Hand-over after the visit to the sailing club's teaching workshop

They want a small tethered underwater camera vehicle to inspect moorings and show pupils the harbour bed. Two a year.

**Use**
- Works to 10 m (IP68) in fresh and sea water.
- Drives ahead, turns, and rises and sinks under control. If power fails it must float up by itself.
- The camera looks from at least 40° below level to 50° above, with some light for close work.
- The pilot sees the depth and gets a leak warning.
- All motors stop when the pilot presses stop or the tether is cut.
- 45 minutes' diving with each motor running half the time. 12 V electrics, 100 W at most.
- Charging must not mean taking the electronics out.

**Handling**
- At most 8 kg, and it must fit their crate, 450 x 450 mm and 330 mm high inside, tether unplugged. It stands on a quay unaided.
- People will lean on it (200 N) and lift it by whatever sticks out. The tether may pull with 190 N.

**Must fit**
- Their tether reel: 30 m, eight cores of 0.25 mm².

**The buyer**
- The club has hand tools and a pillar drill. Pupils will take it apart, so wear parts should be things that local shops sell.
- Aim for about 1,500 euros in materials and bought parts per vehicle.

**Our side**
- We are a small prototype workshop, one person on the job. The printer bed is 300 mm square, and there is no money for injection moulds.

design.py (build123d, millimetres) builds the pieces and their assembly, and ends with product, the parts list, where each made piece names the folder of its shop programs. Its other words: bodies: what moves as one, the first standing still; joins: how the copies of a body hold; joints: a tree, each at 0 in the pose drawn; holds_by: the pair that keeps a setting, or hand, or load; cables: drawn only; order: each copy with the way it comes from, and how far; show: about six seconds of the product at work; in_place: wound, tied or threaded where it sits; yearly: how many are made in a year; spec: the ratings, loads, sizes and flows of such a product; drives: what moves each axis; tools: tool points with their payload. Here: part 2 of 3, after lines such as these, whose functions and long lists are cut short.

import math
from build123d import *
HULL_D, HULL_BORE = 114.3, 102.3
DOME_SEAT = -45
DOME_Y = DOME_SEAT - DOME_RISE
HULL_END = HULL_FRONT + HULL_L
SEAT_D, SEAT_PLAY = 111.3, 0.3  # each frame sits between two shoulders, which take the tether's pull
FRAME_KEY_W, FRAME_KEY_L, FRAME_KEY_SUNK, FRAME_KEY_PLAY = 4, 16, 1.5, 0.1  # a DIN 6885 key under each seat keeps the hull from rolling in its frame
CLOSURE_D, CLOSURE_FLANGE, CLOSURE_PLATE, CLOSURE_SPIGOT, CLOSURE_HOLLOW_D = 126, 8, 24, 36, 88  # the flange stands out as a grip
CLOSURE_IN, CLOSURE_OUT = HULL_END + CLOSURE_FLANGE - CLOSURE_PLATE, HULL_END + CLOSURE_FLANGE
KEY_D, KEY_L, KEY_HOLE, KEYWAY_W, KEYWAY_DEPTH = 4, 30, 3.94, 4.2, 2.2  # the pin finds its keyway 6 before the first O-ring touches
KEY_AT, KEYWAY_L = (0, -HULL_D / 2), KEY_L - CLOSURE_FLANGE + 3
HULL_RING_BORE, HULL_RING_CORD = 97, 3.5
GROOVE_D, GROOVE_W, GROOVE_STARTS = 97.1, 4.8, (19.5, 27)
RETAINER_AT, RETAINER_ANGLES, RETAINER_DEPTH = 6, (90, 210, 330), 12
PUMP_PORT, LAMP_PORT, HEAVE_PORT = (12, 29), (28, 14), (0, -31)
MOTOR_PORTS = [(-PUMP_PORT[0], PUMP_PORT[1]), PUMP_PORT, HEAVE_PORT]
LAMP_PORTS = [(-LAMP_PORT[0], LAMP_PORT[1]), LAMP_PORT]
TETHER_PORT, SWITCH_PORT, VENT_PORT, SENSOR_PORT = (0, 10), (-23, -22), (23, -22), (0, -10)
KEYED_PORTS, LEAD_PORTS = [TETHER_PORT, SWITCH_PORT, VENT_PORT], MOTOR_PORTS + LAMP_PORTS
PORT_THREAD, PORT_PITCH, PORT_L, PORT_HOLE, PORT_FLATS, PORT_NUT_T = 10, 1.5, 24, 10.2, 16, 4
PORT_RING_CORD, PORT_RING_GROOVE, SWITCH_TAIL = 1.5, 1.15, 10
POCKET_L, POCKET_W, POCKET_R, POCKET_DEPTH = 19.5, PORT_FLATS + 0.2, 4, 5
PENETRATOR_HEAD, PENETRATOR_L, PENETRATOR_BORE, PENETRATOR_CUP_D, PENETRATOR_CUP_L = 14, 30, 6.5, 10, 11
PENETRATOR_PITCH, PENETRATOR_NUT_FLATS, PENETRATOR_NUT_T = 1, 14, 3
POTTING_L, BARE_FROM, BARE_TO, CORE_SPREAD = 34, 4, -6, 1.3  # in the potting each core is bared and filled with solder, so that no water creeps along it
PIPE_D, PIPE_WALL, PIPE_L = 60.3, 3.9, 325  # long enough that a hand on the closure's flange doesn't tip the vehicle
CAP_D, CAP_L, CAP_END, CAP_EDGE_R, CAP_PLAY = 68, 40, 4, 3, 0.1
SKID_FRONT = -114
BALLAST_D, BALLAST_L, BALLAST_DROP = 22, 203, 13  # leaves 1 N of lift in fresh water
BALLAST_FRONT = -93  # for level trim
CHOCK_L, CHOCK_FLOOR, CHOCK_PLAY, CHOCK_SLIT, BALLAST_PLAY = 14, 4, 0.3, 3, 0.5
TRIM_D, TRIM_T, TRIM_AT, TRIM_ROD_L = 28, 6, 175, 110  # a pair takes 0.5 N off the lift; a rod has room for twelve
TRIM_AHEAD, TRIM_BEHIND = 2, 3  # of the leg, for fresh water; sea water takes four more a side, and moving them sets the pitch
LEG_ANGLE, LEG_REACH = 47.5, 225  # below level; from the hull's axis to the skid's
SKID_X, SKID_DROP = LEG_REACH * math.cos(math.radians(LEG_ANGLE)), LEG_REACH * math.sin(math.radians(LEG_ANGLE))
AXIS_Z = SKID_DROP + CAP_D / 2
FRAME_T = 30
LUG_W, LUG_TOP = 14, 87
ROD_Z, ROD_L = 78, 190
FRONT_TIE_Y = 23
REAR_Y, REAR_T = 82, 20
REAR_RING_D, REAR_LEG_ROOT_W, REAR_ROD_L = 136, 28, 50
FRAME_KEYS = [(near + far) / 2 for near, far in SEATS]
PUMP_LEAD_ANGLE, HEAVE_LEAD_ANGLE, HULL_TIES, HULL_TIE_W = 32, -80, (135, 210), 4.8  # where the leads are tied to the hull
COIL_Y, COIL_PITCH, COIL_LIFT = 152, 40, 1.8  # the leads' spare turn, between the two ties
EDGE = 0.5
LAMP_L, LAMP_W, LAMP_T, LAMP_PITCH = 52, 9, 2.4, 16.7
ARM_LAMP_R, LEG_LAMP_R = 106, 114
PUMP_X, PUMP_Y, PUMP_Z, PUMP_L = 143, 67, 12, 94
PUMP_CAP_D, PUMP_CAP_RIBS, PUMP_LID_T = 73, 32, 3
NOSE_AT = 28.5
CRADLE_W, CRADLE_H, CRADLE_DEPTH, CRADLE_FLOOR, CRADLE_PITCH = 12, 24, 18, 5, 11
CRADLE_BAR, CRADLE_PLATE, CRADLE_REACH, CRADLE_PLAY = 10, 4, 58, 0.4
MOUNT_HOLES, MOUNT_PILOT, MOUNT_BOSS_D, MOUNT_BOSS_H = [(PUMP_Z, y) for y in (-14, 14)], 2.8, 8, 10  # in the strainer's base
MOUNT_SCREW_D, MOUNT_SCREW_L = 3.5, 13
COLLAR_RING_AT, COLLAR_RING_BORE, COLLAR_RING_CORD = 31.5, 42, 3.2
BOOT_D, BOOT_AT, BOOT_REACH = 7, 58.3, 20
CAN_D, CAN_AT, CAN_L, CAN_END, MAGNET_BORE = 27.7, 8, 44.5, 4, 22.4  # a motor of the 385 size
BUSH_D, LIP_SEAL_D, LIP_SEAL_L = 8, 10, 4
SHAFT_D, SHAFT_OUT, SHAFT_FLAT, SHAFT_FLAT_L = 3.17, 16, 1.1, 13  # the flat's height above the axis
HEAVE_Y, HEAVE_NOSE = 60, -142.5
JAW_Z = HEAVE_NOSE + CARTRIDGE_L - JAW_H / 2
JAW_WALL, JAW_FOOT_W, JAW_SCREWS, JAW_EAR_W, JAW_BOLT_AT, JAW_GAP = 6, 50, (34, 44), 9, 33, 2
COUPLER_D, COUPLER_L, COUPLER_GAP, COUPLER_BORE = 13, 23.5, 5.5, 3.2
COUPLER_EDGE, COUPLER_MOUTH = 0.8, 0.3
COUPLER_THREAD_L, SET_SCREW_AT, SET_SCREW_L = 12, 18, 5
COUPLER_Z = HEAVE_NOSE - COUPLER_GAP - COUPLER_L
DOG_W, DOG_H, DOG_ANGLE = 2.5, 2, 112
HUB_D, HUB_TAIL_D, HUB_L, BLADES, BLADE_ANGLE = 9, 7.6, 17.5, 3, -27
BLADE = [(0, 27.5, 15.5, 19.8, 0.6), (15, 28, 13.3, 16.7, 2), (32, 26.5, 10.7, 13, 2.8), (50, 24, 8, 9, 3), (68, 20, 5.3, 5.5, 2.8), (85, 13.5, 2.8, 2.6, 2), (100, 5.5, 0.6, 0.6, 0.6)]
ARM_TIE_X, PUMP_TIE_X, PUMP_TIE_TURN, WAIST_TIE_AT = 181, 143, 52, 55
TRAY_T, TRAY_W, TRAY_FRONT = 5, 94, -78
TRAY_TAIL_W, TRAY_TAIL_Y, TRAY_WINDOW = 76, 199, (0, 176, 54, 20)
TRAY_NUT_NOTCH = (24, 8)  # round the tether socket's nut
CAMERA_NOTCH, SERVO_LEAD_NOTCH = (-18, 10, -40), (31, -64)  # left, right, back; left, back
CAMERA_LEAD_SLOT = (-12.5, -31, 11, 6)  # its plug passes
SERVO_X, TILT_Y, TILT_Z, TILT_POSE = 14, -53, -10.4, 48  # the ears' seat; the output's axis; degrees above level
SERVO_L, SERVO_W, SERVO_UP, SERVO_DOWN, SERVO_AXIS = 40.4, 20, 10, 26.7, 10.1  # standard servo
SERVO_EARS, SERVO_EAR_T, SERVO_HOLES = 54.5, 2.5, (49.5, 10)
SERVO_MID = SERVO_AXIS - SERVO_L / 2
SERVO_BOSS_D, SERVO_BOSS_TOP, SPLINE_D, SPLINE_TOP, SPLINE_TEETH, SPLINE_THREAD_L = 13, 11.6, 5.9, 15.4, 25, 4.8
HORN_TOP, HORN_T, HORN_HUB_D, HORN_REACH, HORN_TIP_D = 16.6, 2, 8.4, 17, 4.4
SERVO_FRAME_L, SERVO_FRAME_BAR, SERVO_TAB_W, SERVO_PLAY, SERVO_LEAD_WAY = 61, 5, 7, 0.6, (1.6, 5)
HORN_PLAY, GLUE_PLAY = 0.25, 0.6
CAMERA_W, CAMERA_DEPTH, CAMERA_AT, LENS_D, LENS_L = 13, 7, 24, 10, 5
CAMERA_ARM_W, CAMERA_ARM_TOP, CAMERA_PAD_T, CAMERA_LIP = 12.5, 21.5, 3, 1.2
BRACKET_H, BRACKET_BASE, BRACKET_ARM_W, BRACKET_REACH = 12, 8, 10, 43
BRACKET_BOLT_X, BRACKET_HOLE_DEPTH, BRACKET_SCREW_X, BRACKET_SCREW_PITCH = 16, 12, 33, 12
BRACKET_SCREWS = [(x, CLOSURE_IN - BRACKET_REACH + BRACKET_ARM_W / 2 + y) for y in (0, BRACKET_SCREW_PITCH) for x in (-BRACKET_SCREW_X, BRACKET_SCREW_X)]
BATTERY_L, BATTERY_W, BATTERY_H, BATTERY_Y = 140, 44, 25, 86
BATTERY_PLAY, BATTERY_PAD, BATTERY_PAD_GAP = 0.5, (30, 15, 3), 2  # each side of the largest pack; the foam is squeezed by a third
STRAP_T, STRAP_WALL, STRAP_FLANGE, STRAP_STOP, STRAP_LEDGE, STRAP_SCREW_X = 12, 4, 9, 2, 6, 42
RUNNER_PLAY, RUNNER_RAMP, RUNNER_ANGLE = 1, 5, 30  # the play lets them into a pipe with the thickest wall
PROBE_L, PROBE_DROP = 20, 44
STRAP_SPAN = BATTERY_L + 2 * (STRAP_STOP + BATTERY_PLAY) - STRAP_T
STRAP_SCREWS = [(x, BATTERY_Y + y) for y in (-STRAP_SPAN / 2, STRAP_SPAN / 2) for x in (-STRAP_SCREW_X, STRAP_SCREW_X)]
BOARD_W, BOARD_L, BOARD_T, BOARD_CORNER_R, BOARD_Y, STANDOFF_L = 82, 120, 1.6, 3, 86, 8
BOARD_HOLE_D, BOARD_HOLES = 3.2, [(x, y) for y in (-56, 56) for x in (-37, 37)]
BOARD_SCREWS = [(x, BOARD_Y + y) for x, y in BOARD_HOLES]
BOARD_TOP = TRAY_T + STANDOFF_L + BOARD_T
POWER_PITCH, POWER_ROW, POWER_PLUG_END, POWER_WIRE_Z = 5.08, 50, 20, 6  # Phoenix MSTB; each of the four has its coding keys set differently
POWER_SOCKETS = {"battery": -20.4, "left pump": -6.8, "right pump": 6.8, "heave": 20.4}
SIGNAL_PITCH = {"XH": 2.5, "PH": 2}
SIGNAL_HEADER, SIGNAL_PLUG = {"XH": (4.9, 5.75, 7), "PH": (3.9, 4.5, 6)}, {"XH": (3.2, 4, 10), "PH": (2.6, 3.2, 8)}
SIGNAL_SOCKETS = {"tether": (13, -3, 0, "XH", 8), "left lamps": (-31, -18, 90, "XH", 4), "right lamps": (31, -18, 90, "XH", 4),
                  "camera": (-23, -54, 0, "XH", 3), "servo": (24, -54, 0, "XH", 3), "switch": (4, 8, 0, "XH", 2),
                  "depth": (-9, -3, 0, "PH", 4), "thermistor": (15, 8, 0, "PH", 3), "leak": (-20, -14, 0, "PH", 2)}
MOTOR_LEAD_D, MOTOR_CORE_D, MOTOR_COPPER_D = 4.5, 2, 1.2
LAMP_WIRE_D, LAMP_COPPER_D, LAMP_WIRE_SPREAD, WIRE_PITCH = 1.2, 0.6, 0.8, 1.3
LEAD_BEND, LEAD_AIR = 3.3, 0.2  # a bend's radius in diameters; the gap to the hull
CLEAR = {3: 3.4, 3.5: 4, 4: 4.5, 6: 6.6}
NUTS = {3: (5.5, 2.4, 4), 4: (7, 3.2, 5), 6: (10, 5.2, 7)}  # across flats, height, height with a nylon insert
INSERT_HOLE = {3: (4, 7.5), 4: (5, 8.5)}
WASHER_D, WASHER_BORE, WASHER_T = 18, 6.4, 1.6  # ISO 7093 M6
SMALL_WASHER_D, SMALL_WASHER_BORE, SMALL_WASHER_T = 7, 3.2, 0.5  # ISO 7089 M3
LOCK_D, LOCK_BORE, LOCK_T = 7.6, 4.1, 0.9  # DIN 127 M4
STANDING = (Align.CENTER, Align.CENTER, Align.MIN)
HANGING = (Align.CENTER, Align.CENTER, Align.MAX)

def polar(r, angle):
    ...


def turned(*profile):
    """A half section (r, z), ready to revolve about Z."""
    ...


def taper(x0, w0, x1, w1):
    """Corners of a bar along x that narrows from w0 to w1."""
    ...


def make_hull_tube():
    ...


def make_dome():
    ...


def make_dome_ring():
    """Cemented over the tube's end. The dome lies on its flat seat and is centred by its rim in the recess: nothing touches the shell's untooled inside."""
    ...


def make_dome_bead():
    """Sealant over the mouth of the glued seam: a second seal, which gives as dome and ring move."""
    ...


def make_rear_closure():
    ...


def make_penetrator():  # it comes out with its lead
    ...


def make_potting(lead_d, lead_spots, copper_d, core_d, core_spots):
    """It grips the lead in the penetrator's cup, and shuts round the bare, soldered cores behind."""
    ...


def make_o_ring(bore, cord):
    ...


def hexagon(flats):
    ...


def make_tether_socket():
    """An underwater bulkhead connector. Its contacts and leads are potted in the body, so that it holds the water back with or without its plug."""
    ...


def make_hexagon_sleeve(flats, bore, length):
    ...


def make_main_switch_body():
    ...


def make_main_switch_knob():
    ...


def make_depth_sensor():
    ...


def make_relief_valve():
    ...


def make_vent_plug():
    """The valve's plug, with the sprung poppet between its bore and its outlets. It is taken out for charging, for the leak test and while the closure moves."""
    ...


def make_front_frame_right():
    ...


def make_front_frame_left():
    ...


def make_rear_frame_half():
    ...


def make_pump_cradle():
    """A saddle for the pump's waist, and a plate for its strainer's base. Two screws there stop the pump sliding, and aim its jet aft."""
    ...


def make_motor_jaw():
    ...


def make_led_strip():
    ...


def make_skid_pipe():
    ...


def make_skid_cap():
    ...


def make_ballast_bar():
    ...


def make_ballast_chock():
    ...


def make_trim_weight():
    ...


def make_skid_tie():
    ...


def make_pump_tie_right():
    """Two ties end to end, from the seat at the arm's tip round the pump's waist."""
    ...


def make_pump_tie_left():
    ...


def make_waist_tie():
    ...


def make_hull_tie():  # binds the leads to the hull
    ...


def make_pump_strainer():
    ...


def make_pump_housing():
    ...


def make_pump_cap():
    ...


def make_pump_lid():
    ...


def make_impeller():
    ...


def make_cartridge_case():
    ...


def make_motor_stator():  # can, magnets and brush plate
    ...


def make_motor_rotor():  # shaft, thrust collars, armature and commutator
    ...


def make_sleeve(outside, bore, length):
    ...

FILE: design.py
def make_lip_seal():
    r = SHAFT_D / 2
    with BuildPart() as seal:
        revolve(turned((LIP_SEAL_D / 2, 0), (LIP_SEAL_D / 2, LIP_SEAL_L), (r + 0.6, LIP_SEAL_L), (r, 1.2), (r, 0.6), (r + 0.9, 0.6), (r + 1.4, LIP_SEAL_L - 1),
                       (LIP_SEAL_D / 2 - 1, LIP_SEAL_L - 1), (LIP_SEAL_D / 2 - 1, 0)), Axis.Z)
    return seal.part


def make_coupler():
    with BuildPart() as coupler:
        with Locations((0, 0, -DOG_H)):
            Cylinder(COUPLER_D / 2, COUPLER_L + DOG_H, align=STANDING)
        chamfer(coupler.edges().sort_by(Axis.Z)[-1], COUPLER_EDGE)
        with Locations(*[(0, y, 0) for y in (-(COUPLER_D + DOG_W) / 2, (COUPLER_D + DOG_W) / 2)]):
            Box(COUPLER_D, COUPLER_D, DOG_H, align=HANGING, mode=Mode.SUBTRACT)  # leaves the two drive dogs
        with Locations((0, 0, COUPLER_L)):
            CounterSinkHole(COUPLER_BORE / 2, COUPLER_BORE / 2 + COUPLER_MOUTH, counter_sink_angle=90)
        with Locations((0, 0, -DOG_H)):
            Cylinder(2, COUPLER_THREAD_L, align=STANDING, mode=Mode.SUBTRACT)  # M4
        with Locations(Location((0, 0, SET_SCREW_AT), (0, 90, 0))):
            Cylinder(1.5, COUPLER_D, align=STANDING, mode=Mode.SUBTRACT)  # M3
    return coupler.part


def make_propeller():
    with BuildPart() as blade:
        for angle, reach, root, tip, thick in BLADE:
            with BuildSketch(Plane.XZ.rotated((0, 0, BLADE_ANGLE - DOG_ANGLE - angle))):
                Polygon((2.5, -root - thick / 2), (reach, -tip - 0.25), (reach, -tip + 0.25), (2.5, -root + thick / 2), align=None)
        loft()
    with BuildPart() as propeller:
        Cone(HUB_TAIL_D / 2, HUB_D / 2, HUB_L, align=HANGING)
        with PolarLocations(0, BLADES):
            add(blade.part)
        Hole(2.05)
        Box(2 * COUPLER_D, DOG_W + 0.2, DOG_H + 0.3, align=HANGING, mode=Mode.SUBTRACT)  # the slot for the dogs
    return propeller.part


# ---------------------------------------------------------------- Tray and camera

SERVO_TABS = [SERVO_MID + way * (SERVO_FRAME_L - SERVO_TAB_W) / 2 for way in (-1, 1)]
SERVO_SCREWS = [(SERVO_MID + x * SERVO_HOLES[0] / 2, y * SERVO_HOLES[1] / 2) for x in (-1, 1) for y in (-1, 1)]


def tray_outline():
    with BuildSketch() as outline:
        with Locations((0, DOME_Y)):
            Circle(TRAY_W / 2)
            Rectangle(TRAY_W, TRAY_TAIL_Y - DOME_Y, align=(Align.CENTER, Align.MIN))
        Rectangle(TRAY_TAIL_W, CLOSURE_IN - 1, align=(Align.CENTER, Align.MIN))
        with Locations((TETHER_PORT[0], CLOSURE_IN)):
            Rectangle(*TRAY_NUT_NOTCH, align=(Align.CENTER, Align.MAX), mode=Mode.SUBTRACT)
        with Locations((0, TRAY_FRONT)):
            Rectangle(TRAY_W, TRAY_W, align=(Align.CENTER, Align.MAX), mode=Mode.SUBTRACT)
        left, right, back = CAMERA_NOTCH
        with Locations((left, back)):
            Rectangle(right - left, TRAY_W, align=(Align.MIN, Align.MAX), mode=Mode.SUBTRACT)
        with Locations(SERVO_LEAD_NOTCH):
            Rectangle(TRAY_W, TRAY_W, align=(Align.MIN, Align.MAX), mode=Mode.SUBTRACT)
        fillet(outline.vertices().filter_by(lambda v: abs(v.Y - DOME_Y) > 1), 2)
        with Locations(TRAY_WINDOW[:2]):
            RectangleRounded(*TRAY_WINDOW[2:], 4, mode=Mode.SUBTRACT)
        with Locations(CAMERA_LEAD_SLOT[:2]):
            RectangleRounded(*CAMERA_LEAD_SLOT[2:], 1, mode=Mode.SUBTRACT)
        with Locations(*[(SERVO_X + TRAY_T / 2, TILT_Y - x) for x in SERVO_TABS]):
            Rectangle(TRAY_T + GLUE_PLAY, SERVO_TAB_W + GLUE_PLAY, mode=Mode.SUBTRACT)
    return outline.sketch


def make_tray():
    with BuildPart() as tray:
        extrude(tray_outline(), amount=TRAY_T)
        with Locations(*STRAP_SCREWS, *BRACKET_SCREWS, *BOARD_SCREWS):
            Hole(CLEAR[3] / 2)
    return tray.part


def servo_frame_outline():
    with BuildSketch() as outline:
        with Locations((SERVO_MID, -TILT_Z)):
            Rectangle(SERVO_FRAME_L, -2 * TILT_Z + SERVO_FRAME_BAR, align=(Align.CENTER, Align.MAX))
            fillet(outline.vertices().group_by(Axis.Y)[0], 3)
            Rectangle(SERVO_L + SERVO_PLAY, -2 * TILT_Z, align=(Align.CENTER, Align.MAX), mode=Mode.SUBTRACT)
        with Locations((SERVO_AXIS + SERVO_PLAY / 2, 0)):
            Rectangle(*SERVO_LEAD_WAY, align=(Align.MIN, Align.CENTER), mode=Mode.SUBTRACT)
        with Locations(*[(x, -TILT_Z) for x in SERVO_TABS]):
            Rectangle(SERVO_TAB_W, TRAY_T, align=(Align.CENTER, Align.MIN))
    return outline.sketch


def make_servo_frame():
    with BuildPart() as frame:
        extrude(servo_frame_outline(), amount=TRAY_T)
        with Locations(*SERVO_SCREWS):
            Hole(CLEAR[3] / 2)
    return frame.part


def make_servo_case():
    with BuildPart() as case:
        with Locations((SERVO_MID, 0, -SERVO_DOWN)):
            Box(SERVO_L, SERVO_W, SERVO_UP + SERVO_DOWN, align=STANDING)
        fillet(case.edges().filter_by(Axis.Z), 1)
        for z in (4.9, -17.5):  # seams between lid, middle and floor
            with BuildSketch(Plane.XY.offset(z)):
                with Locations((SERVO_MID, 0)):
                    Rectangle(SERVO_L + 1, SERVO_W + 1)
                    Rectangle(SERVO_L - 0.5, SERVO_W - 0.5, mode=Mode.SUBTRACT)
            extrude(amount=0.25, mode=Mode.SUBTRACT)
        with BuildSketch():
            with Locations((SERVO_MID, 0)):
                RectangleRounded(SERVO_EARS, SERVO_W, 1.6)
            with Locations(*SERVO_SCREWS):
                Circle(2.2, mode=Mode.SUBTRACT)
        extrude(amount=SERVO_EAR_T)
        with BuildSketch(Plane.XY.offset(SERVO_UP)):
            Circle(SERVO_BOSS_D / 2)
            with Locations((-8, 0)):
                Circle(5)
        extrude(amount=SERVO_BOSS_TOP - SERVO_UP)
        with Locations((0, 0, SERVO_BOSS_TOP)):
            Hole(SPLINE_D / 2 + 0.05, 4)
    return case.part


def make_servo_output():
    with BuildPart() as output:
        with Locations((0, 0, SPLINE_TOP)):
            Cylinder(SPLINE_D / 2, SPLINE_TOP - SERVO_BOSS_TOP + 4, align=HANGING)
            with PolarLocations(SPLINE_D / 2, SPLINE_TEETH):
                Box(0.6, 0.3, 3.4, align=HANGING, mode=Mode.SUBTRACT)
            Hole(1.5, SPLINE_THREAD_L)  # M3
    return output.part


def horn_outline(play):
    with BuildSketch() as outline:
        Circle(HORN_HUB_D / 2 + play)
        Polygon(*taper(0, HORN_HUB_D - 2 + 2 * play, HORN_REACH, HORN_TIP_D + 2 * play), align=None)
        with Locations((HORN_REACH, 0)):
            Circle(HORN_TIP_D / 2 + play)
    return outline.sketch


def make_servo_horn():
    with BuildPart() as horn:
        with BuildSketch(Plane.XY.offset(HORN_TOP)):
            add(horn_outline(0))
        extrude(amount=-HORN_T)
        with Locations((0, 0, HORN_TOP)):
            Cylinder(HORN_HUB_D / 2, HORN_TOP - SERVO_BOSS_TOP - 0.5, align=HANGING)
            Hole(1.6)
        Cylinder(SPLINE_D / 2, SPLINE_TOP, align=STANDING, mode=Mode.SUBTRACT)
    return horn.part


def make_camera_arm():
    """Keyed on the horn; the pad at its end holds the camera on the hull's centre plane."""
    low, pocket, pad_l = HORN_TOP - HORN_T, CAMERA_W + GLUE_PLAY, CAMERA_ARM_TOP - SERVO_X + CAMERA_W / 2
    with BuildPart() as arm:
        with BuildSketch(Plane.XY.offset(low)):
            Circle(CAMERA_ARM_W / 2)
            Polygon(*taper(0, CAMERA_ARM_W, CAMERA_AT, CAMERA_ARM_W - 3), align=None)
        extrude(amount=CAMERA_ARM_TOP - low)
        with Locations((CAMERA_AT - CAMERA_PAD_T, 0, CAMERA_ARM_TOP)):
            Box(CAMERA_PAD_T + 2, pocket + 2 * CAMERA_LIP, pad_l, align=(Align.MIN, Align.CENTER, Align.MAX))
        with Locations((CAMERA_AT, 0, CAMERA_ARM_TOP)):
            Box(CAMERA_DEPTH, pocket, pad_l, align=(Align.MIN, Align.CENTER, Align.MAX), mode=Mode.SUBTRACT)
        with BuildSketch(Plane.XY.offset(low)):
            add(horn_outline(HORN_PLAY))
        extrude(amount=HORN_T, mode=Mode.SUBTRACT)
        Hole(CLEAR[3] / 2)
    return arm.part


def make_camera():
    with BuildPart() as camera:
        Box(CAMERA_W, CAMERA_W, CAMERA_DEPTH, align=STANDING)
        fillet(camera.edges().filter_by(Axis.Z), 0.8)
        top = CAMERA_DEPTH + LENS_L
        revolve(turned((0, 0), (LENS_D / 2 + 0.5, 0), (LENS_D / 2 + 0.5, top - 3), (LENS_D / 2 - 1, top - 3), (LENS_D / 2 - 1, top), (1.4, top), (0.9, top - 0.8), (0, top - 0.8)), Axis.Z)
    return camera.part


def make_tray_bracket():
    with BuildPart() as bracket:
        with BuildSketch() as plan:
            Rectangle(2 * BRACKET_SCREW_X + BRACKET_ARM_W, BRACKET_REACH, align=(Align.CENTER, Align.MAX))
            with Locations((0, -BRACKET_BASE)):
                Rectangle(2 * BRACKET_SCREW_X - BRACKET_ARM_W, BRACKET_REACH, align=(Align.CENTER, Align.MAX), mode=Mode.SUBTRACT)
            fillet(plan.vertices(), 3)
        extrude(amount=-BRACKET_H)
        with BuildSketch(Plane.XZ):  # the arch over the depth sensor's end and its lead
            with Locations(SENSOR_PORT):
                RegularPolygon(PORT_THREAD / 2 + EDGE, 8, major_radius=False, rotation=22.5)
        extrude(amount=BRACKET_BASE, mode=Mode.SUBTRACT)
        with Locations(*[Location((x, 0, -BRACKET_H / 2), (90, 0, 0)) for x in (-BRACKET_BOLT_X, BRACKET_BOLT_X)]):
            Hole(CLEAR[4] / 2)
        with Locations(*[(x, y - CLOSURE_IN) for x, y in BRACKET_SCREWS]):
            Hole(INSERT_HOLE[3][0] / 2, INSERT_HOLE[3][1])
    return bracket.part


def make_battery_cradle():
    """A strap under the tray with a stop for the battery's end, two ramped runners that slide in the hull, and a foot that holds the leak probe low."""
    wide, deep = BATTERY_W + 2 * BATTERY_PLAY, BATTERY_H + BATTERY_PAD_GAP
    runner = HULL_BORE / 2 - RUNNER_PLAY
    nose = runner - RUNNER_RAMP * math.tan(math.radians(RUNNER_ANGLE))
    with BuildPart() as cradle:
        with BuildSketch():
            Rectangle(TRAY_W, STRAP_FLANGE, align=(Align.CENTER, Align.MAX))
            Rectangle(wide + 2 * STRAP_WALL, deep + STRAP_WALL, align=(Align.CENTER, Align.MAX))
            with Locations(*[Rot(0, 0, a) for a in (-48, -132)]):
                Rectangle(HULL_BORE, STRAP_WALL + 2, align=(Align.MIN, Align.CENTER))
            with Locations((0, -PROBE_DROP)):
                Rectangle(STRAP_WALL, PROBE_DROP, align=(Align.CENTER, Align.MIN))
                Rectangle(PROBE_L, STRAP_WALL / 2, align=(Align.CENTER, Align.MIN))
            Rectangle(HULL_BORE, HULL_BORE, align=(Align.CENTER, Align.MIN), mode=Mode.SUBTRACT)
        extrude(amount=STRAP_T)
        revolve(turned((0, 0), (nose, 0), (runner, RUNNER_RAMP), (runner, STRAP_T - RUNNER_RAMP), (nose, STRAP_T), (0, STRAP_T)), Axis.Z, mode=Mode.INTERSECT)
        with Locations((0, 0, STRAP_STOP)):
            Box(wide, deep, STRAP_T, align=(Align.CENTER, Align.MAX, Align.MIN), mode=Mode.SUBTRACT)
        Box(wide - 2 * STRAP_LEDGE, deep - STRAP_LEDGE, STRAP_STOP, align=(Align.CENTER, Align.MAX, Align.MIN), mode=Mode.SUBTRACT)
        with Locations(*[Location((x, 0, STRAP_T / 2), (-90, 0, 0)) for x in (-STRAP_SCREW_X, STRAP_SCREW_X)]):
            Hole(INSERT_HOLE[3][0] / 2, INSERT_HOLE[3][1])
    return cradle.part


def make_battery_pad():
    with BuildPart() as pad:
        Box(*BATTERY_PAD, align=HANGING)
    return pad.part


def make_battery():
    with BuildPart() as battery:
        Box(BATTERY_W, BATTERY_L, BATTERY_H, align=STANDING)
        fillet(battery.edges(), 2)
    return battery.part


def make_leak_probe():
    with BuildPart() as probe:
        Box(PROBE_L, 10, 1, align=HANGING)
        with Locations((-4, 0, 0)):
            Box(10, 8, 4, align=HANGING)  # the sponge over its two tracks
    return probe.part


def make_controller_board():
    with BuildPart() as board:
        with BuildSketch():
            RectangleRounded(BOARD_W, BOARD_L, BOARD_CORNER_R)
            with Locations(*BOARD_HOLES):
                Circle(BOARD_HOLE_D / 2, mode=Mode.SUBTRACT)
        extrude(amount=BOARD_T)
    return board.part


def make_power_socket():
    with BuildPart() as socket:
        with Locations((0, 4, 0)):
            Box(2 * POWER_PITCH + 2, 12, 8.6, align=STANDING)
        with Locations((0, 6, 1)):
            Box(2 * POWER_PITCH + 0.2, 8, 6.6, align=STANDING, mode=Mode.SUBTRACT)
    return socket.part


def make_power_plug():
    with BuildPart() as plug:
        with BuildSketch(Plane.YZ):
            Polygon((2, 1), (10, 1), (10, 0.5), (POWER_PLUG_END, 0.5), (POWER_PLUG_END, 15), (12, 15), (10, 9), (10, 7.6), (2, 7.6), align=None)
        extrude(amount=POWER_PITCH, both=True)
        with Locations(*[(x, POWER_PLUG_END - 4, 15) for x in (-POWER_PITCH / 2, POWER_PITCH / 2)]):
            Hole(1.8, 3)  # the clamp screws
    return plug.part


def make_signal_connector(series, ways):  # header and plug, mated
    with BuildPart() as connector:
        for beyond, depth, height in (SIGNAL_HEADER[series], SIGNAL_PLUG[series]):
            Box((ways - 1) * SIGNAL_PITCH[series] + beyond, depth, height, align=STANDING)
        with Locations((0, SIGNAL_HEADER[series][1] / 2, 2)):
            Box(1.2, 1.2, 5, align=STANDING, mode=Mode.SUBTRACT)  # the key
    return connector.part


# ---------------------------------------------------------------- Fasteners

def make_cap_screw(d, length):
    head, key = {3: (5.5, 2.5), 4: (7, 3), 6: (10, 5)}[d]
    with BuildPart() as screw:
        Cylinder(head / 2, d, align=STANDING)
        chamfer(screw.edges().sort_by(Axis.Z)[-1], d / 10)
        Cylinder(d / 2, length, align=HANGING)
        with BuildSketch(Plane.XY.offset(d)):
            add(hexagon(key))
        extrude(amount=-0.55 * d, mode=Mode.SUBTRACT)
    return screw.part


def make_button_screw(d, length):
    head, key = {3: (5.7, 2), 4: (7.6, 2.5)}[d]
    high = 0.55 * d
    with BuildPart() as screw:
        with BuildSketch(Plane.XZ):
            with BuildLine():
                Polyline((0.4 * d, high), (0, high), (0, -length), (d / 2, -length), (d / 2, 0), (head / 2, 0), (head / 2, 0.3))
                RadiusArc((0.4 * d, high), (head / 2, 0.3), d)
            make_face()
        revolve(axis=Axis.Z)
        with BuildSketch(Plane.XY.offset(high)):
            add(hexagon(key))
        extrude(amount=-0.6 * high, mode=Mode.SUBTRACT)
    return screw.part


def make_tapping_screw(d, length):
    head, high = 1.9 * d, 0.8 * d
    with BuildPart() as screw:
        revolve(turned((0, -length), (d / 10, -length), (d / 2, high - length), (d / 2, 0), (head / 2, 0), (head / 2, 0.6 * high), (0.34 * head, high), (0, high)), Axis.Z)
        with Locations((0, 0, high)):
            with PolarLocations(0, 2, angular_range=180):
                Box(d, d / 4, high / 2, align=HANGING, mode=Mode.SUBTRACT)  # the cross recess
    return screw.part


def make_dowel(d, length):
    with BuildPart() as dowel:
        Cylinder(d / 2, length, align=STANDING)
        chamfer(dowel.edges().filter_by(GeomType.CIRCLE), d / 10)
    return dowel.part


def make_parallel_key(width, length):  # DIN 6885 A
    with BuildPart() as key:
        with BuildSketch():
            SlotOverall(length, width, rotation=90)
        extrude(amount=width)
    return key.part


def make_set_screw():
    with BuildPart() as screw:
        Cylinder(1.5, SET_SCREW_L, align=HANGING)
        chamfer(screw.edges().sort_by(Axis.Z)[0], 0.4)
        extrude(hexagon(1.5), amount=-2, mode=Mode.SUBTRACT)
    return screw.part


def make_nut(d):
    flats, high = NUTS[d][:2]
    with BuildPart() as nut:
        extrude(hexagon(flats), amount=high)
        revolve(turned((d / 2, 0), (flats / 2, 0), (0.6 * flats, 0.08 * flats), (0.6 * flats, high - 0.08 * flats), (flats / 2, high), (d / 2, high)), Axis.Z, mode=Mode.INTERSECT)
    return nut.part


def make_lock_nut(d):
    flats, high, top = NUTS[d]
    with BuildPart() as nut:
        add(make_nut(d))
        revolve(turned((d / 2, high), (0.47 * flats, high), (0.4 * flats, top), (d / 2, top)), Axis.Z)
    return nut.part


def make_lock_washer():
    with BuildPart() as washer:
        add(make_sleeve(LOCK_D, LOCK_BORE, LOCK_T))
        with Locations(Location((LOCK_D / 2, 0, LOCK_T / 2), (30, 0, 0))):
            Box(LOCK_D / 2, 0.3, 4 * LOCK_T, mode=Mode.SUBTRACT)  # the slanting split
    return washer.part


def make_rod(length):
    with BuildPart() as rod:
        Cylinder(3, length, align=HANGING)
        chamfer(rod.edges().filter_by(GeomType.CIRCLE), 0.6)
    return rod.part


def make_insert(d, length):
    with BuildPart() as insert:
        Cylinder(INSERT_HOLE[d][0] / 2, length, align=HANGING)
        Hole(d / 2)
    return insert.part


# ---------------------------------------------------------------- Places

FORWARD, AFT, RIGHT, LEFT, DOWN = Rot(90, 0, 0), Rot(-90, 0, 0), Rot(0, 90, 0), Rot(0, -90, 0), Rot(180, 0, 0)
SIDES = (-1, 1)


def at(x, y, z):
    return Pos(x, y, AXIS_Z + z)


STERN = at(0, HULL_END, 0) * FORWARD
PUMPS = [at(side * PUMP_X - PUMP_L / 2, PUMP_Y, PUMP_Z) * RIGHT for side in SIDES]
HEAVE = at(0, HEAVE_Y, HEAVE_NOSE)
CARTRIDGES = [pump * Pos(0, 0, NOSE_AT) for pump in PUMPS] + [HEAVE * Rot(0, 0, -90)]
ROTORS = CARTRIDGES[:2] + [HEAVE * Rot(0, 0, DOG_ANGLE)]
COUPLER = at(0, HEAVE_Y, COUPLER_Z) * Rot(0, 0, DOG_ANGLE)
SKIDS = [at(side * SKID_X, 0, -SKID_DROP) for side in SIDES]
LAMPS = [(ARM_LAMP_R, 180), (LEG_LAMP_R, 180 + LEG_ANGLE), (ARM_LAMP_R, 0), (LEG_LAMP_R, -LEG_ANGLE)]
SERVO = Location(Plane((SERVO_X, TILT_Y, AXIS_Z + TILT_Z), x_dir=(0, -1, 0), z_dir=(-1, 0, 0)))
HORN = SERVO * Rot(0, 0, TILT_POSE)
CAMERA = HORN * Pos(CAMERA_AT, 0, SERVO_X) * RIGHT
BOARD = at(0, BOARD_Y, BOARD_TOP)
SOCKET, SWITCH, VENT = [at(x, CLOSURE_OUT - POCKET_DEPTH, z) * AFT for x, z in KEYED_PORTS]
SENSOR = at(SENSOR_PORT[0], CLOSURE_OUT, SENSOR_PORT[1]) * AFT
PORTS = [SOCKET, SWITCH, VENT, SENSOR]
PENETRATORS = [at(x, CLOSURE_OUT, z) * AFT for x, z in LEAD_PORTS]
REAR_LUGS = [at(side * LUG_W, REAR_Y + REAR_T / 2, z) * Rot(0, side * 90, 0) for side in SIDES for z in (ROD_Z, -ROD_Z)]
TRIMS = [at(x, REAR_Y, z) * AFT for x, z in (polar(TRIM_AT, 180 + LEG_ANGLE), polar(TRIM_AT, -LEG_ANGLE))]
TRIM_STACK = [-(k + 1) * TRIM_T for k in range(TRIM_AHEAD)] + [REAR_T + k * TRIM_T for k in range(TRIM_BEHIND)]
TRIM_FRONT, TRIM_BACK = -TRIM_AHEAD * TRIM_T, REAR_T + TRIM_BEHIND * TRIM_T
CRADLE_SCREWS = [(side * PUMP_X, z) for side in SIDES for z in (-CRADLE_PITCH / 2, CRADLE_PITCH / 2)]
FOOT_SCREWS = [(side * x, JAW_Z) for side in SIDES for x in JAW_SCREWS]
PROBE = (0, BATTERY_Y + STRAP_SPAN / 2, -PROBE_DROP)
CORE_SPOTS = [(x * CORE_SPREAD, 0) for x in SIDES]

WIRE_SPOTS = [(x * CORE_SPREAD, z * CORE_SPREAD) for z in (1, -1) for x in SIDES]


def signal_places(series, ways):
    return [BOARD * Location((x, y, 0), (0, 0, angle)) for x, y, angle, *kind in SIGNAL_SOCKETS.values() if kind == [series, ways]]


if __name__ == "__main__":
    rear_frame, cradle, jaw, led, rod = make_rear_frame_half(), make_pump_cradle(), make_motor_jaw(), make_led_strip(), make_rod(ROD_L)
    pipe, cap, bar, chock, skid_tie = make_skid_pipe(), make_skid_cap(), make_ballast_bar(), make_ballast_chock(), make_skid_tie()
    strainer, housing, pump_cap, lid, impeller = make_pump_strainer(), make_pump_housing(), make_pump_cap(), make_pump_lid(), make_impeller()
    case, stator, rotor, lip_seal = make_cartridge_case(), make_motor_stator(), make_motor_rotor(), make_lip_seal()
    bush, standoff = make_sleeve(BUSH_D, SHAFT_D + 0.04, CAN_END), make_hexagon_sleeve(5.5, 3, STANDOFF_L)
    small_washer, lock_washer = make_sleeve(SMALL_WASHER_D, SMALL_WASHER_BORE, SMALL_WASHER_T), make_lock_washer()
    collar_ring, hull_ring = make_o_ring(COLLAR_RING_BORE, COLLAR_RING_CORD), make_o_ring(HULL_RING_BORE, HULL_RING_CORD)
    lead_potting = make_potting(MOTOR_LEAD_D, [(0, 0)], MOTOR_COPPER_D, MOTOR_CORE_D, CORE_SPOTS)
    lamp_potting = make_potting(LAMP_WIRE_D, WIRE_SPOTS, LAMP_COPPER_D, LAMP_WIRE_D, WIRE_SPOTS)
    penetrator, penetrator_nut = make_penetrator(), make_hexagon_sleeve(PENETRATOR_NUT_FLATS, PORT_THREAD, PENETRATOR_NUT_T)
    port_ring, trim_weight, hull_tie = make_o_ring(PORT_THREAD, PORT_RING_CORD), make_trim_weight(), make_hull_tie()
    battery_cradle, power_socket, power_plug = make_battery_cradle(), make_power_socket(), make_power_plug()
    insert_m3, insert_m4, nut_m6, washer = make_insert(3, 5), make_insert(4, 6), make_nut(6), make_sleeve(WASHER_D, WASHER_BORE, WASHER_T)
    assembly = Compound(children=[
        STERN * make_hull_tube(),  # Hull tube-1
        at(0, DOME_SEAT, 0) * FORWARD * make_dome_ring(),  # Dome ring-1
        at(0, DOME_SEAT, 0) * FORWARD * make_dome(),  # Dome-1
        at(0, DOME_SEAT, 0) * FORWARD * make_dome_bead(),  # Dome bead-1
        STERN * make_rear_closure(),  # Rear closure-1
        *[STERN * Pos(0, 0, z + GROOVE_W / 2) * hull_ring for z in GROOVE_STARTS],  # Hull O-ring
        *[STERN * Rot(0, 0, a) * Pos(HULL_D / 2, 0, RETAINER_AT) * RIGHT * make_button_screw(4, 14) for a in RETAINER_ANGLES],  # Closure screw
        STERN * Pos(*KEY_AT, -CLOSURE_FLANGE) * make_dowel(KEY_D, KEY_L),  # Key pin-1
        *[port * penetrator for port in PENETRATORS],  # Penetrator
        *[port * Pos(0, 0, -CLOSURE_PLATE) * DOWN * penetrator_nut for port in PENETRATORS],  # Penetrator nut
        *[port * lead_potting for port in PENETRATORS[:len(MOTOR_PORTS)]],  # Motor lead potting
        *[port * lamp_potting for port in PENETRATORS[len(MOTOR_PORTS):]],  # Lamp lead potting
        SOCKET * make_tether_socket(),  # Tether socket-1
        SWITCH * make_main_switch_body(),  # Main switch body-1
        SWITCH * make_main_switch_knob(),  # Main switch knob-1
        VENT * make_relief_valve(),  # Relief valve-1
        VENT * make_vent_plug(),  # Vent plug-1
        SENSOR * make_depth_sensor(),  # Depth sensor-1
        *[at(x, CLOSURE_IN, z) * FORWARD * make_hexagon_sleeve(PORT_FLATS, PORT_THREAD, PORT_NUT_T) for x, z in KEYED_PORTS],  # Port nut
        *[port * Pos(0, 0, PORT_RING_GROOVE / 2) * port_ring for port in PORTS + PENETRATORS],  # Port O-ring
        at(0, 0, 0) * make_front_frame_left(),  # Front frame left-1
        at(0, 0, 0) * make_front_frame_right(),  # Front frame right-1
        *[at(ROD_L / 2, FRAME_T / 2, z) * RIGHT * rod for z in (ROD_Z, -ROD_Z)],  # Clamp rod
        *[at(side * LUG_W, FRAME_T / 2, z) * Rot(0, side * 90, 30) * nut_m6 for z in (ROD_Z, -ROD_Z) for side in SIDES],  # Rod nut
        at(0, REAR_Y + REAR_T, 0) * Rot(0, 0, 180) * rear_frame,  # Rear frame half-1
        at(0, REAR_Y, 0) * rear_frame,  # Rear frame half-2
        *[at(REAR_ROD_L / 2, REAR_Y + REAR_T / 2, z) * RIGHT * make_rod(REAR_ROD_L) for z in (ROD_Z, -ROD_Z)],  # Rear clamp rod
        *[lug * washer for lug in REAR_LUGS],  # Rear clamp washer
        *[lug * Pos(0, 0, WASHER_T) * make_lock_nut(6) for lug in REAR_LUGS],  # Rear clamp nut
        *[at(0, HULL_END - z, FRAME_KEY_SUNK - SEAT_D / 2) * DOWN * make_parallel_key(FRAME_KEY_W, FRAME_KEY_L) for z in FRAME_KEYS],  # Frame key
        *[trim * Pos(0, 0, TRIM_FRONT - NUTS[6][2] - 2 + TRIM_ROD_L) * make_rod(TRIM_ROD_L) for trim in TRIMS],  # Trim rod
        *[trim * Pos(0, 0, y) * trim_weight for trim in TRIMS for y in TRIM_STACK],  # Trim weight
        *[trim * end * make_lock_nut(6) for trim in TRIMS for end in (Pos(0, 0, TRIM_FRONT) * DOWN, Pos(0, 0, TRIM_BACK))],  # Trim nut
        *[at(0, 0, 0) * FORWARD * Rot(0, 0, a) * Pos(r, 0, 0) * led for r, a in LAMPS],  # LED strip
        *[at(side * PUMP_X, FRAME_T, 0) * AFT * cradle for side in SIDES],  # Pump cradle
        *[at(x, FRAME_T, z) * AFT * insert_m3 for x, z in CRADLE_SCREWS],  # Arm insert
        *[at(x, FRAME_T + CRADLE_FLOOR, z) * AFT * make_cap_screw(3, 10) for x, z in CRADLE_SCREWS],  # Cradle screw
        *[pump * Pos(x, y, -CRADLE_PLATE) * DOWN * make_tapping_screw(MOUNT_SCREW_D, MOUNT_SCREW_L) for pump in PUMPS for x, y in MOUNT_HOLES],  # Strainer screw
        *[pump * strainer for pump in PUMPS],  # Pump strainer
        *[pump * housing for pump in PUMPS],  # Pump housing
        *[pump * pump_cap for pump in PUMPS],  # Pump cap
        *[pump * lid for pump in PUMPS],  # Pump lid
        *[place * impeller for place in ROTORS[:2]],  # Impeller
        *[place * case for place in CARTRIDGES],  # Cartridge case
        *[place * Pos(0, 0, COLLAR_RING_AT) * collar_ring for place in CARTRIDGES],  # Cartridge O-ring
        *[place * lip_seal for place in CARTRIDGES],  # Shaft seal
        *[place * stator for place in CARTRIDGES],  # Motor stator
        *[place * Pos(0, 0, z) * bush for place in CARTRIDGES for z in (CAN_AT, CAN_AT + CAN_L - CAN_END)],  # Motor bush
        *[place * rotor for place in ROTORS],  # Motor rotor
        at(0, 0, 0) * make_pump_tie_left(),  # Pump tie left-1
        at(0, 0, 0) * make_pump_tie_right(),  # Pump tie right-1
        PUMPS[1] * Pos(0, 0, WAIST_TIE_AT) * make_waist_tie(),  # Waist tie-1
        *[at(0, y, 0) * FORWARD * hull_tie for y in HULL_TIES],  # Hull tie
        *[at(0, HEAVE_Y, JAW_Z) * Rot(0, turn, 0) * jaw for turn in (180, 0)],  # Motor jaw
        *[at(x, FRAME_T, z) * AFT * insert_m4 for x, z in FOOT_SCREWS],  # Cheek insert
        *[at(x, FRAME_T + JAW_WALL, z) * AFT * lock_washer for x, z in FOOT_SCREWS],  # Jaw washer
        *[at(x, FRAME_T + JAW_WALL + LOCK_T, z) * AFT * make_cap_screw(4, 12) for x, z in FOOT_SCREWS],  # Jaw screw
        at(JAW_EAR_W, HEAVE_Y + JAW_BOLT_AT, JAW_Z) * RIGHT * make_cap_screw(4, 25),  # Pinch bolt-1
        at(-JAW_EAR_W, HEAVE_Y + JAW_BOLT_AT, JAW_Z) * LEFT * make_lock_nut(4),  # Pinch nut-1
        COUPLER * make_coupler(),  # Coupler-1
        COUPLER * Pos(SHAFT_FLAT + SET_SCREW_L, 0, SET_SCREW_AT) * RIGHT * make_set_screw(),  # Set screw-1
        COUPLER * make_propeller(),  # Propeller-1
        COUPLER * Pos(0, 0, -HUB_L) * DOWN * lock_washer,  # Lock washer-1
        COUPLER * Pos(0, 0, -HUB_L - LOCK_T) * DOWN * make_button_screw(4, 25),  # Propeller screw-1
        *[skid * Pos(0, SKID_FRONT + CAP_END, 0) * AFT * pipe for skid in SKIDS],  # Skid pipe
        *[skid * Pos(0, y, 0) * way * cap for skid in SKIDS for y, way in ((SKID_FRONT, AFT), (SKID_FRONT + PIPE_L + 2 * CAP_END, FORWARD))],  # Skid cap
        *[skid * Pos(0, BALLAST_FRONT, -BALLAST_DROP) * AFT * bar for skid in SKIDS],  # Ballast bar
        *[skid * Pos(0, y, 0) * Rot(0, 0, turn) * FORWARD * chock for skid in SKIDS for y, turn in ((BALLAST_FRONT - CHOCK_FLOOR, 180), (BALLAST_FRONT + BALLAST_L + CHOCK_FLOOR, 0))],  # Ballast chock
        *[skid * Pos(0, y, 0) * Rot(0, 0, turn) * FORWARD * skid_tie for skid, turn in zip(SKIDS, (180, 0)) for y in (FRONT_TIE_Y, REAR_Y + REAR_T / 2)],  # Skid tie
        at(0, 0, 0) * make_tray(),  # Tray-1
        at(0, CLOSURE_IN, 0) * make_tray_bracket(),  # Tray bracket-1
        *[at(side * BRACKET_BOLT_X, CLOSURE_IN - BRACKET_BASE, -BRACKET_H / 2) * FORWARD * make_cap_screw(4, 16) for side in SIDES],  # Bracket screw
        *[at(x, y, 0) * insert_m3 for x, y in STRAP_SCREWS + BRACKET_SCREWS],  # Tray insert
        *[at(x, y, TRAY_T) * make_button_screw(3, 10) for x, y in STRAP_SCREWS + BRACKET_SCREWS],  # Tray screw
        SERVO * Pos(0, 0, -TRAY_T) * make_servo_frame(),  # Servo frame-1
        SERVO * make_servo_case(),  # Servo case-1
        *[SERVO * Pos(x, y, SERVO_EAR_T) * small_washer for x, y in SERVO_SCREWS],  # Servo washer
        *[SERVO * Pos(x, y, SERVO_EAR_T + SMALL_WASHER_T) * make_button_screw(3, 14) for x, y in SERVO_SCREWS],  # Servo screw
        *[SERVO * Pos(x, y, -TRAY_T) * DOWN * make_lock_nut(3) for x, y in SERVO_SCREWS],  # Servo nut
        HORN * make_servo_output(),  # Servo output-1
        HORN * make_servo_horn(),  # Servo horn-1
        HORN * make_camera_arm(),  # Camera arm-1
        HORN * Pos(0, 0, CAMERA_ARM_TOP) * make_button_screw(3, 10),  # Horn screw-1
        CAMERA * make_camera(),  # Camera-1
        at(0, BATTERY_Y, -BATTERY_H - BATTERY_PAD_GAP) * make_battery(),  # Battery-1
        *[at(0, BATTERY_Y + side * (STRAP_SPAN / 2 - STRAP_T), 0) * make_battery_pad() for side in SIDES],  # Battery pad
        *[at(0, BATTERY_Y, 0) * Rot(0, 0, turn) * Pos(0, (STRAP_SPAN + STRAP_T) / 2, 0) * FORWARD * battery_cradle for turn in (180, 0)],  # Battery cradle
        at(*PROBE) * make_leak_probe(),  # Leak probe-1
        BOARD * Pos(0, 0, -BOARD_T) * make_controller_board(),  # Controller board-1
        *[at(x, y, TRAY_T) * standoff for x, y in BOARD_SCREWS],  # Board standoff
        *[at(x, y, 0) * DOWN * make_button_screw(3, 8) for x, y in BOARD_SCREWS],  # Standoff screw
        *[at(x, y, BOARD_TOP) * make_button_screw(3, 5) for x, y in BOARD_SCREWS],  # Board screw
        *[BOARD * Pos(x, POWER_ROW, 0) * power_socket for x in POWER_SOCKETS.values()],  # Power socket
        *[BOARD * Pos(x, POWER_ROW, 0) * power_plug for x in POWER_SOCKETS.values()],  # Power plug
        *[place * make_signal_connector("XH", 8) for place in signal_places("XH", 8)],  # Connector 8-way
        *[place * make_signal_connector("XH", 4) for place in signal_places("XH", 4)],  # Connector 4-way
        *[place * make_signal_connector("XH", 3) for place in signal_places("XH", 3)],  # Connector 3-way
        *[place * make_signal_connector("XH", 2) for place in signal_places("XH", 2)],  # Connector 2-way
        *[place * make_signal_connector("PH", 4) for place in signal_places("PH", 4)],  # Sensor connector 4-way
        *[place * make_signal_connector("PH", 3) for place in signal_places("PH", 3)],  # Sensor connector 3-way
        *[place * make_signal_connector("PH", 2) for place in signal_places("PH", 2)],  # Sensor connector 2-way
    ])


# ---------------------------------------------------------------- Leads

MOTOR_LEAD_R, LAMP_WIRE_R = (HULL_D + MOTOR_LEAD_D) / 2 + LEAD_AIR + COIL_LIFT, HULL_D / 2 + LAMP_WIRE_D
LEAD_RISE, LEAD_STRAIGHT = HULL_END - 16, CLOSURE_OUT + PENETRATOR_HEAD + 8  # a lead rises over the closure's flange, and runs straight into its potting
PORT_END = CLOSURE_OUT - POCKET_DEPTH - PORT_L
OVER_BOARD = BOARD_TOP + 21  # above its tallest parts


def lead(d, finish, *corners):
    """A lead on the frame along straight runs between corners, each bent at 3.3 diameters."""
    points = [Vector(*corner) + Vector(0, 0, AXIS_Z) for corner in corners]
    ways = [(b - a).normalized() for a, b in zip(points, points[1:])]
    through = [(points[0], ways[0])]
    for corner, before, after in zip(points[1:], ways, ways[1:]):
        run = LEAD_BEND * d * math.tan(math.radians(before.get_angle(after)) / 2)
        through += [(corner - before * run, before), (corner + after * run, after)]
    through.append((points[-1], ways[-1]))
    return {"d": d, "finish": finish, "through": [["frame", list(point), list(way)] for point, way in through]}


def wound_lead(d, finish, before, angle, after, shift=0):
    """A lead with one spare turn round the hull. Unwound, it lets closure and tray come right out."""
    r, run = (HULL_D + d) / 2 + LEAD_AIR, LEAD_BEND * d
    skip = math.degrees(math.atan2(run, r))
    turn = []
    for k in range(9):
        swept = skip + (360 - 2 * skip) * k / 8
        x, z = polar(r, angle + swept)
        turn.append((Vector(x, COIL_Y + shift + COIL_PITCH * swept / 360, z), Vector(-z, COIL_PITCH / math.tau, x).normalized()))
    (first, first_way), (last, last_way) = turn[0], turn[-1]
    head, tail = lead(d, finish, *before, first - first_way * run, first), lead(d, finish, last, last + last_way * run, *after)
    head["through"] += [["frame", list(point + Vector(0, 0, AXIS_Z)), list(way)] for point, way in turn[1:-1]] + tail["through"]
    return head


def signal_pin(name, way=None):
    """Where a wire enters its plug: at one way, or in the middle."""
    x, y, angle, series, ways = SIGNAL_SOCKETS[name]
    dx, dy = polar(0 if way is None else (way - (ways - 1) / 2) * SIGNAL_PITCH[series], angle)
    return x + dx, BOARD_Y + y + dy, BOARD_TOP + SIGNAL_PLUG[series][2]


def down_into(pin, height):
    return (*pin[:2], height), pin


def power_pin(name, offset=0, before=0):
    return POWER_SOCKETS[name] + offset, BOARD_Y + POWER_ROW + POWER_PLUG_END + before, BOARD_TOP + POWER_WIRE_Z


def through_potting(spot, copper_d, core_d, finish, *corners):
    """A core's bare, soldered length in the potting, and its way on from there to the plug."""
    (x, z), bare, dry = spot, CLOSURE_OUT + BARE_FROM, CLOSURE_OUT + BARE_TO
    return [lead(copper_d, "tin", (x, bare, z), (x, dry, z)), lead(core_d, finish, (x, dry, z), *corners)]


def motor_lead(name, before, angle, port, inner_y, plug_run):
    """From the motor round the hull into its penetrator, and as two cores to its plug."""
    (hull_x, hull_z), (over_x, over_z), (x, z) = polar(MOTOR_LEAD_R, angle), polar((CLOSURE_D + MOTOR_LEAD_D) / 2 + 1, angle), port
    turn = LEAD_STRAIGHT + LEAD_BEND * MOTOR_LEAD_D
    cables = [wound_lead(MOTOR_LEAD_D, "black rubber", before, angle,
                         [(hull_x, LEAD_RISE, hull_z), (over_x, HULL_END, over_z), (over_x, turn, over_z), (x, turn, z), (x, CLOSURE_OUT + BARE_FROM, z)])]
    for pole, finish in zip(SIDES, ("brown plastic", "black plastic")):
        core_x, terminal = x + pole * CORE_SPREAD, pole * POWER_PITCH / 2
        cables += through_potting((core_x, z), MOTOR_COPPER_D, MOTOR_CORE_D, finish, (core_x, inner_y, z), power_pin(name, terminal, plug_run), power_pin(name, terminal))
    return cables


def pump_lead(side, name):
    x, angle = side * PUMP_X - PUMP_L / 2 + NOSE_AT + BOOT_AT, 90 - side * (90 - PUMP_LEAD_ANGLE)
    (hull_x, hull_z), inboard_y = polar(MOTOR_LEAD_R, angle), PUMP_Y + PUMP_CAP_D / 2 + LEAD_BEND * MOTOR_LEAD_D
    return motor_lead(name, [(x, PUMP_Y + BOOT_REACH, PUMP_Z), (x, inboard_y, PUMP_Z), (hull_x, inboard_y, hull_z)], angle, MOTOR_PORTS[side > 0], CLOSURE_IN - 14, 9)


def heave_lead():
    x, z, (hull_x, hull_z) = BOOT_REACH + 18, HEAVE_NOSE + BOOT_AT, polar(MOTOR_LEAD_R, HEAVE_LEAD_ANGLE)
    return motor_lead("heave", [(BOOT_REACH, HEAVE_Y, z), (x, HEAVE_Y, z), (x, REAR_Y + 15, z), (hull_x, HULL_TIES[0] - 11, hull_z)], HEAVE_LEAD_ANGLE, HEAVE_PORT, WINDOW_Y + 2, 22)


def lamp_wire(k, pole):
    """From the strip's pad through the notches of both frames, round the hull, through its penetrator and into its plug."""
    (r, angle), finish = LAMPS[k], "orange plastic" if pole > 0 else "white plastic"
    way = 2 * (k % 2) + (pole > 0)

    def beside(radius, apart, y):
        x, z = polar(math.hypot(radius, apart), angle + math.degrees(math.atan2(apart, radius)))
        return x, y, z

    apart, over, turn = pole * LAMP_WIRE_SPREAD, CLOSURE_D / 2 + LAMP_WIRE_D, LEAD_STRAIGHT + 1.5 * (4 - way)
    x, z = [a + b for a, b in zip(LAMP_PORTS[k // 2], WIRE_SPOTS[way])]
    pin, height = signal_pin(("left lamps", "right lamps")[k // 2], way), OVER_BOARD + WIRE_PITCH * (1 - way)
    outside = wound_lead(LAMP_WIRE_D, finish, [beside(r - LAMP_L / 2, pole * 2.5, -LAMP_T / 2), beside(LAMP_WIRE_R, apart, -LAMP_T / 2)], angle + math.degrees(apart / (HULL_D / 2)),
                         [beside(LAMP_WIRE_R, apart, LEAD_RISE), beside(over, apart, HULL_END - 1), beside(over, apart, turn), (x, turn, z), (x, CLOSURE_OUT + BARE_FROM, z)], -apart)
    return [outside, *through_potting((x, z), LAMP_COPPER_D, LAMP_WIRE_D, finish, (x, CLOSURE_IN - 22, z), (pin[0], BOARD_Y + BOARD_L / 2 + 10, height), *down_into(pin, height))]


def servo_wire(way, finish):
    x, front, z = SERVO_X + SERVO_DOWN - 4 + WIRE_PITCH * (way - 1), TILT_Y - SERVO_AXIS, TRAY_T + 2
    pin = signal_pin("servo", way)
    return lead(WIRE_PITCH, finish, (x, front, TILT_Z), (x, front - 9, TILT_Z), (x, front - 9, z), (x, DOME_Y, z), (pin[0], pin[1] - 25, pin[2] + 5), *down_into(pin, pin[2] + 5))


def camera_wire(way, finish):
    """It runs down beside the arm and across the tilt axis, so that tilting only bends it, and then up through the tray."""
    (slot_x, slot_y), pin, z = CAMERA_LEAD_SLOT[:2], signal_pin("camera", way), TRAY_T + 2
    x = slot_x + WIRE_PITCH * (way - 1)
    wire = lead(1, finish, (x, TILT_Y + 8, TILT_Z), (x, slot_y, TILT_Z), (x, slot_y, z), (x, -10, z), (pin[0], pin[1] - 15, pin[2] + 5), *down_into(pin, pin[2] + 5))
    start, beside_arm = CAMERA * Pos(-CAMERA_W / 2, 0, CAMERA_DEPTH / 2 - WIRE_PITCH * (way - 1)), HORN * Pos(CAMERA_AT / 2, 0, SERVO_X - x)
    inward = (SERVO.position - (HORN * Pos(1, 0, 0)).position).normalized()
    wire["through"][:0] = [["camera", list(start.position), [-1, 0, 0]], ["camera", list(beside_arm.position), list(inward)]]
    return wire


def battery_wire(pole, finish):
    x, z, terminal = -10 - pole * POWER_PITCH / 2, BATTERY_Z, -pole * POWER_PITCH / 2
    return lead(3, finish, (x, BATTERY_Y + BATTERY_L / 2, z), (x, WINDOW_Y - 3, z), power_pin("battery", terminal, 17), power_pin("battery", terminal))


def switch_wire(way):
    x, z = SWITCH_PORT[0] + SIGNAL_PITCH["XH"] * (way - 0.5), SWITCH_PORT[1]
    return lead(1.6, "red plastic", (x, PORT_END - SWITCH_TAIL, z), (x, WINDOW_Y + 5, z), (x + 4, WINDOW_Y + 5, OVER_BOARD), *down_into(signal_pin("switch", way), OVER_BOARD))


WINDOW_Y, BATTERY_Z, THERMISTOR_X, SENSOR_LEAD_X = TRAY_WINDOW[1], -BATTERY_PAD_GAP - BATTERY_H / 2, SIGNAL_SOCKETS["thermistor"][0], -14.5
# Supply rails and circuits:
# - Battery, 11.1 V, 8.4 A at full load: the pack with its balancing protection board, 2.5 mm2 wires, its own 16 A plug, and then the fuse F1 (15 A).
#   The pack's two thermistors share a plug: the controller reads one on a dive, and the other governs the charger.
#   The controller also reads the pack's voltage: above 11.8 V it holds both pumps to 85%, which keeps the whole load under 100 W.
# - Charging, with the hull shut and the vent plug out: 19 V 1.2 A from a deck supply on pin 6 of the tether socket, a diode that keeps the pin dead in the water,
#   the charger U4 (1.5 A, 12.6 V at the pack) and the fuse F6 (2 A). U4 needs neither main switch nor controller: it stops below 0 C and above 40 C,
#   with its thermistor open or shorted, and after 4.4 hours.
# - Motor rail, 7.5 A (14.5 A with all three stalled), behind the stop relay K1 (16 A). Its coil is fed by the main switch, through the tether and the pilot's stop button;
#   Q7 drops it when commands cease. Each motor has a 2 x 1 mm2 lead and a 16 A plug.
#   Left and right pump, 2.5 A each: Q1 and Q2 (47 A) with flyback diodes, behind the resettable fuses F2 and F3 (3 A), which a stall (6 A) trips.
#   Heave motor: the bridge Q3 to Q6 (19 A). Its driver U1 keeps the dead time, holds the current to the motor's rated 2.5 A, running or stalled, and reports it to the controller.
# - Lamps, 0.24 A, behind their own resettable fuse F7 (0.5 A): Q8 switches the plus side of the four LED strips.
# - Switched rail, 0.6 A, behind the fuse F4 (2 A) and the main switch (5 A): the converter, and through F5 (0.2 A) the stop loop and the relay's coil.
# - 5 V, 2 A, from the converter U2: controller A1, RS-485 transceiver U3, servo (1 A stalled), camera, depth sensor (I2C) and leak probe, each on its own plug.
#   Depth sensor, thermistors and leak probe have JST PH plugs of 4, 3 and 2 ways, which fit no socket but their own.
# - Tether socket: video, RS-485, stop loop, charging and ground. The motors have no brakes or encoders; the servo reads its own potentiometer.
CABLES = [
    *pump_lead(-1, "left pump"), *pump_lead(1, "right pump"), *heave_lead(),
    *[cable for k in range(len(LAMPS)) for pole in SIDES for cable in lamp_wire(k, pole)],
    *[servo_wire(way, finish) for way, finish in enumerate(("brown plastic", "red plastic", "yellow plastic"))],
    *[camera_wire(way, finish) for way, finish in enumerate(("white plastic", "red plastic", "yellow plastic"))],
    battery_wire(1, "red rubber"), battery_wire(-1, "black rubber"), switch_wire(0), switch_wire(1),
    lead(3.5, "grey plastic", (TETHER_PORT[0], PORT_END, TETHER_PORT[1]), (0, PORT_END - 8, TETHER_PORT[1]), (0, WINDOW_Y, OVER_BOARD + 4),
         *down_into(signal_pin("tether"), OVER_BOARD + 4)),
    lead(2.5, "grey plastic", (SENSOR_PORT[0], CLOSURE_IN, SENSOR_PORT[1]), (SENSOR_PORT[0], CLOSURE_IN - 2 * BRACKET_BASE, SENSOR_PORT[1]),
         (SENSOR_LEAD_X, WINDOW_Y + 4, SENSOR_PORT[1]), (SENSOR_LEAD_X, WINDOW_Y + 4, OVER_BOARD + 4), *down_into(signal_pin("depth"), OVER_BOARD + 4)),
    lead(1.5, "black plastic", (6, PROBE[1] + 5, PROBE[2] - 0.8), (6, WINDOW_Y - 7, PROBE[2] - 0.8), (-1, WINDOW_Y - 7, OVER_BOARD + 2), *down_into(signal_pin("leak"), OVER_BOARD + 2)),
    lead(2, "white plastic", (THERMISTOR_X, BATTERY_Y + BATTERY_L / 2, BATTERY_Z), (THERMISTOR_X, WINDOW_Y - 7, BATTERY_Z), (THERMISTOR_X, WINDOW_Y - 7, OVER_BOARD + 2),
         *down_into(signal_pin("thermistor"), OVER_BOARD + 2)),
]


# ---------------------------------------------------------------- Product

def copies(name, *numbers):
    return [f"{name}-{k}" for k in numbers]


def put(names, way=None, travel=30):
    """One step of the assembly."""
    names = [names] if isinstance(names, str) else names
    return {"put": names, "from": list(way), "travel": travel} if way else {"put": names}


def made(name, material, finish, **more):
    return {name: {"folder": name.lower().replace(" ", "_"), "material": material, "finish": finish, **more}}


def bought(name, what, material=None, finish=None, grams=None, **more):
    told = {"material": material, "finish": finish, "grams": grams}
    return {name: {"bought": what, **{key: value for key, value in told.items() if value}, **more}}


def thread(male, d, pitch, z0, z1):
    return {"male": male, "d": d, "pitch": pitch, "from": [0, 0, z0], "to": [0, 0, z1]}

def cartridge(k):
    return [*[f"{name}-{k}" for name in ("Cartridge case", "Cartridge O-ring", "Shaft seal", "Motor stator", "Motor rotor")], *copies("Motor bush", 2 * k - 1, 2 * k)]


def pump(k):
    return [*[f"{name}-{k}" for name in ("Pump housing", "Pump strainer", "Pump cap", "Pump lid", "Impeller")], *cartridge(k)]
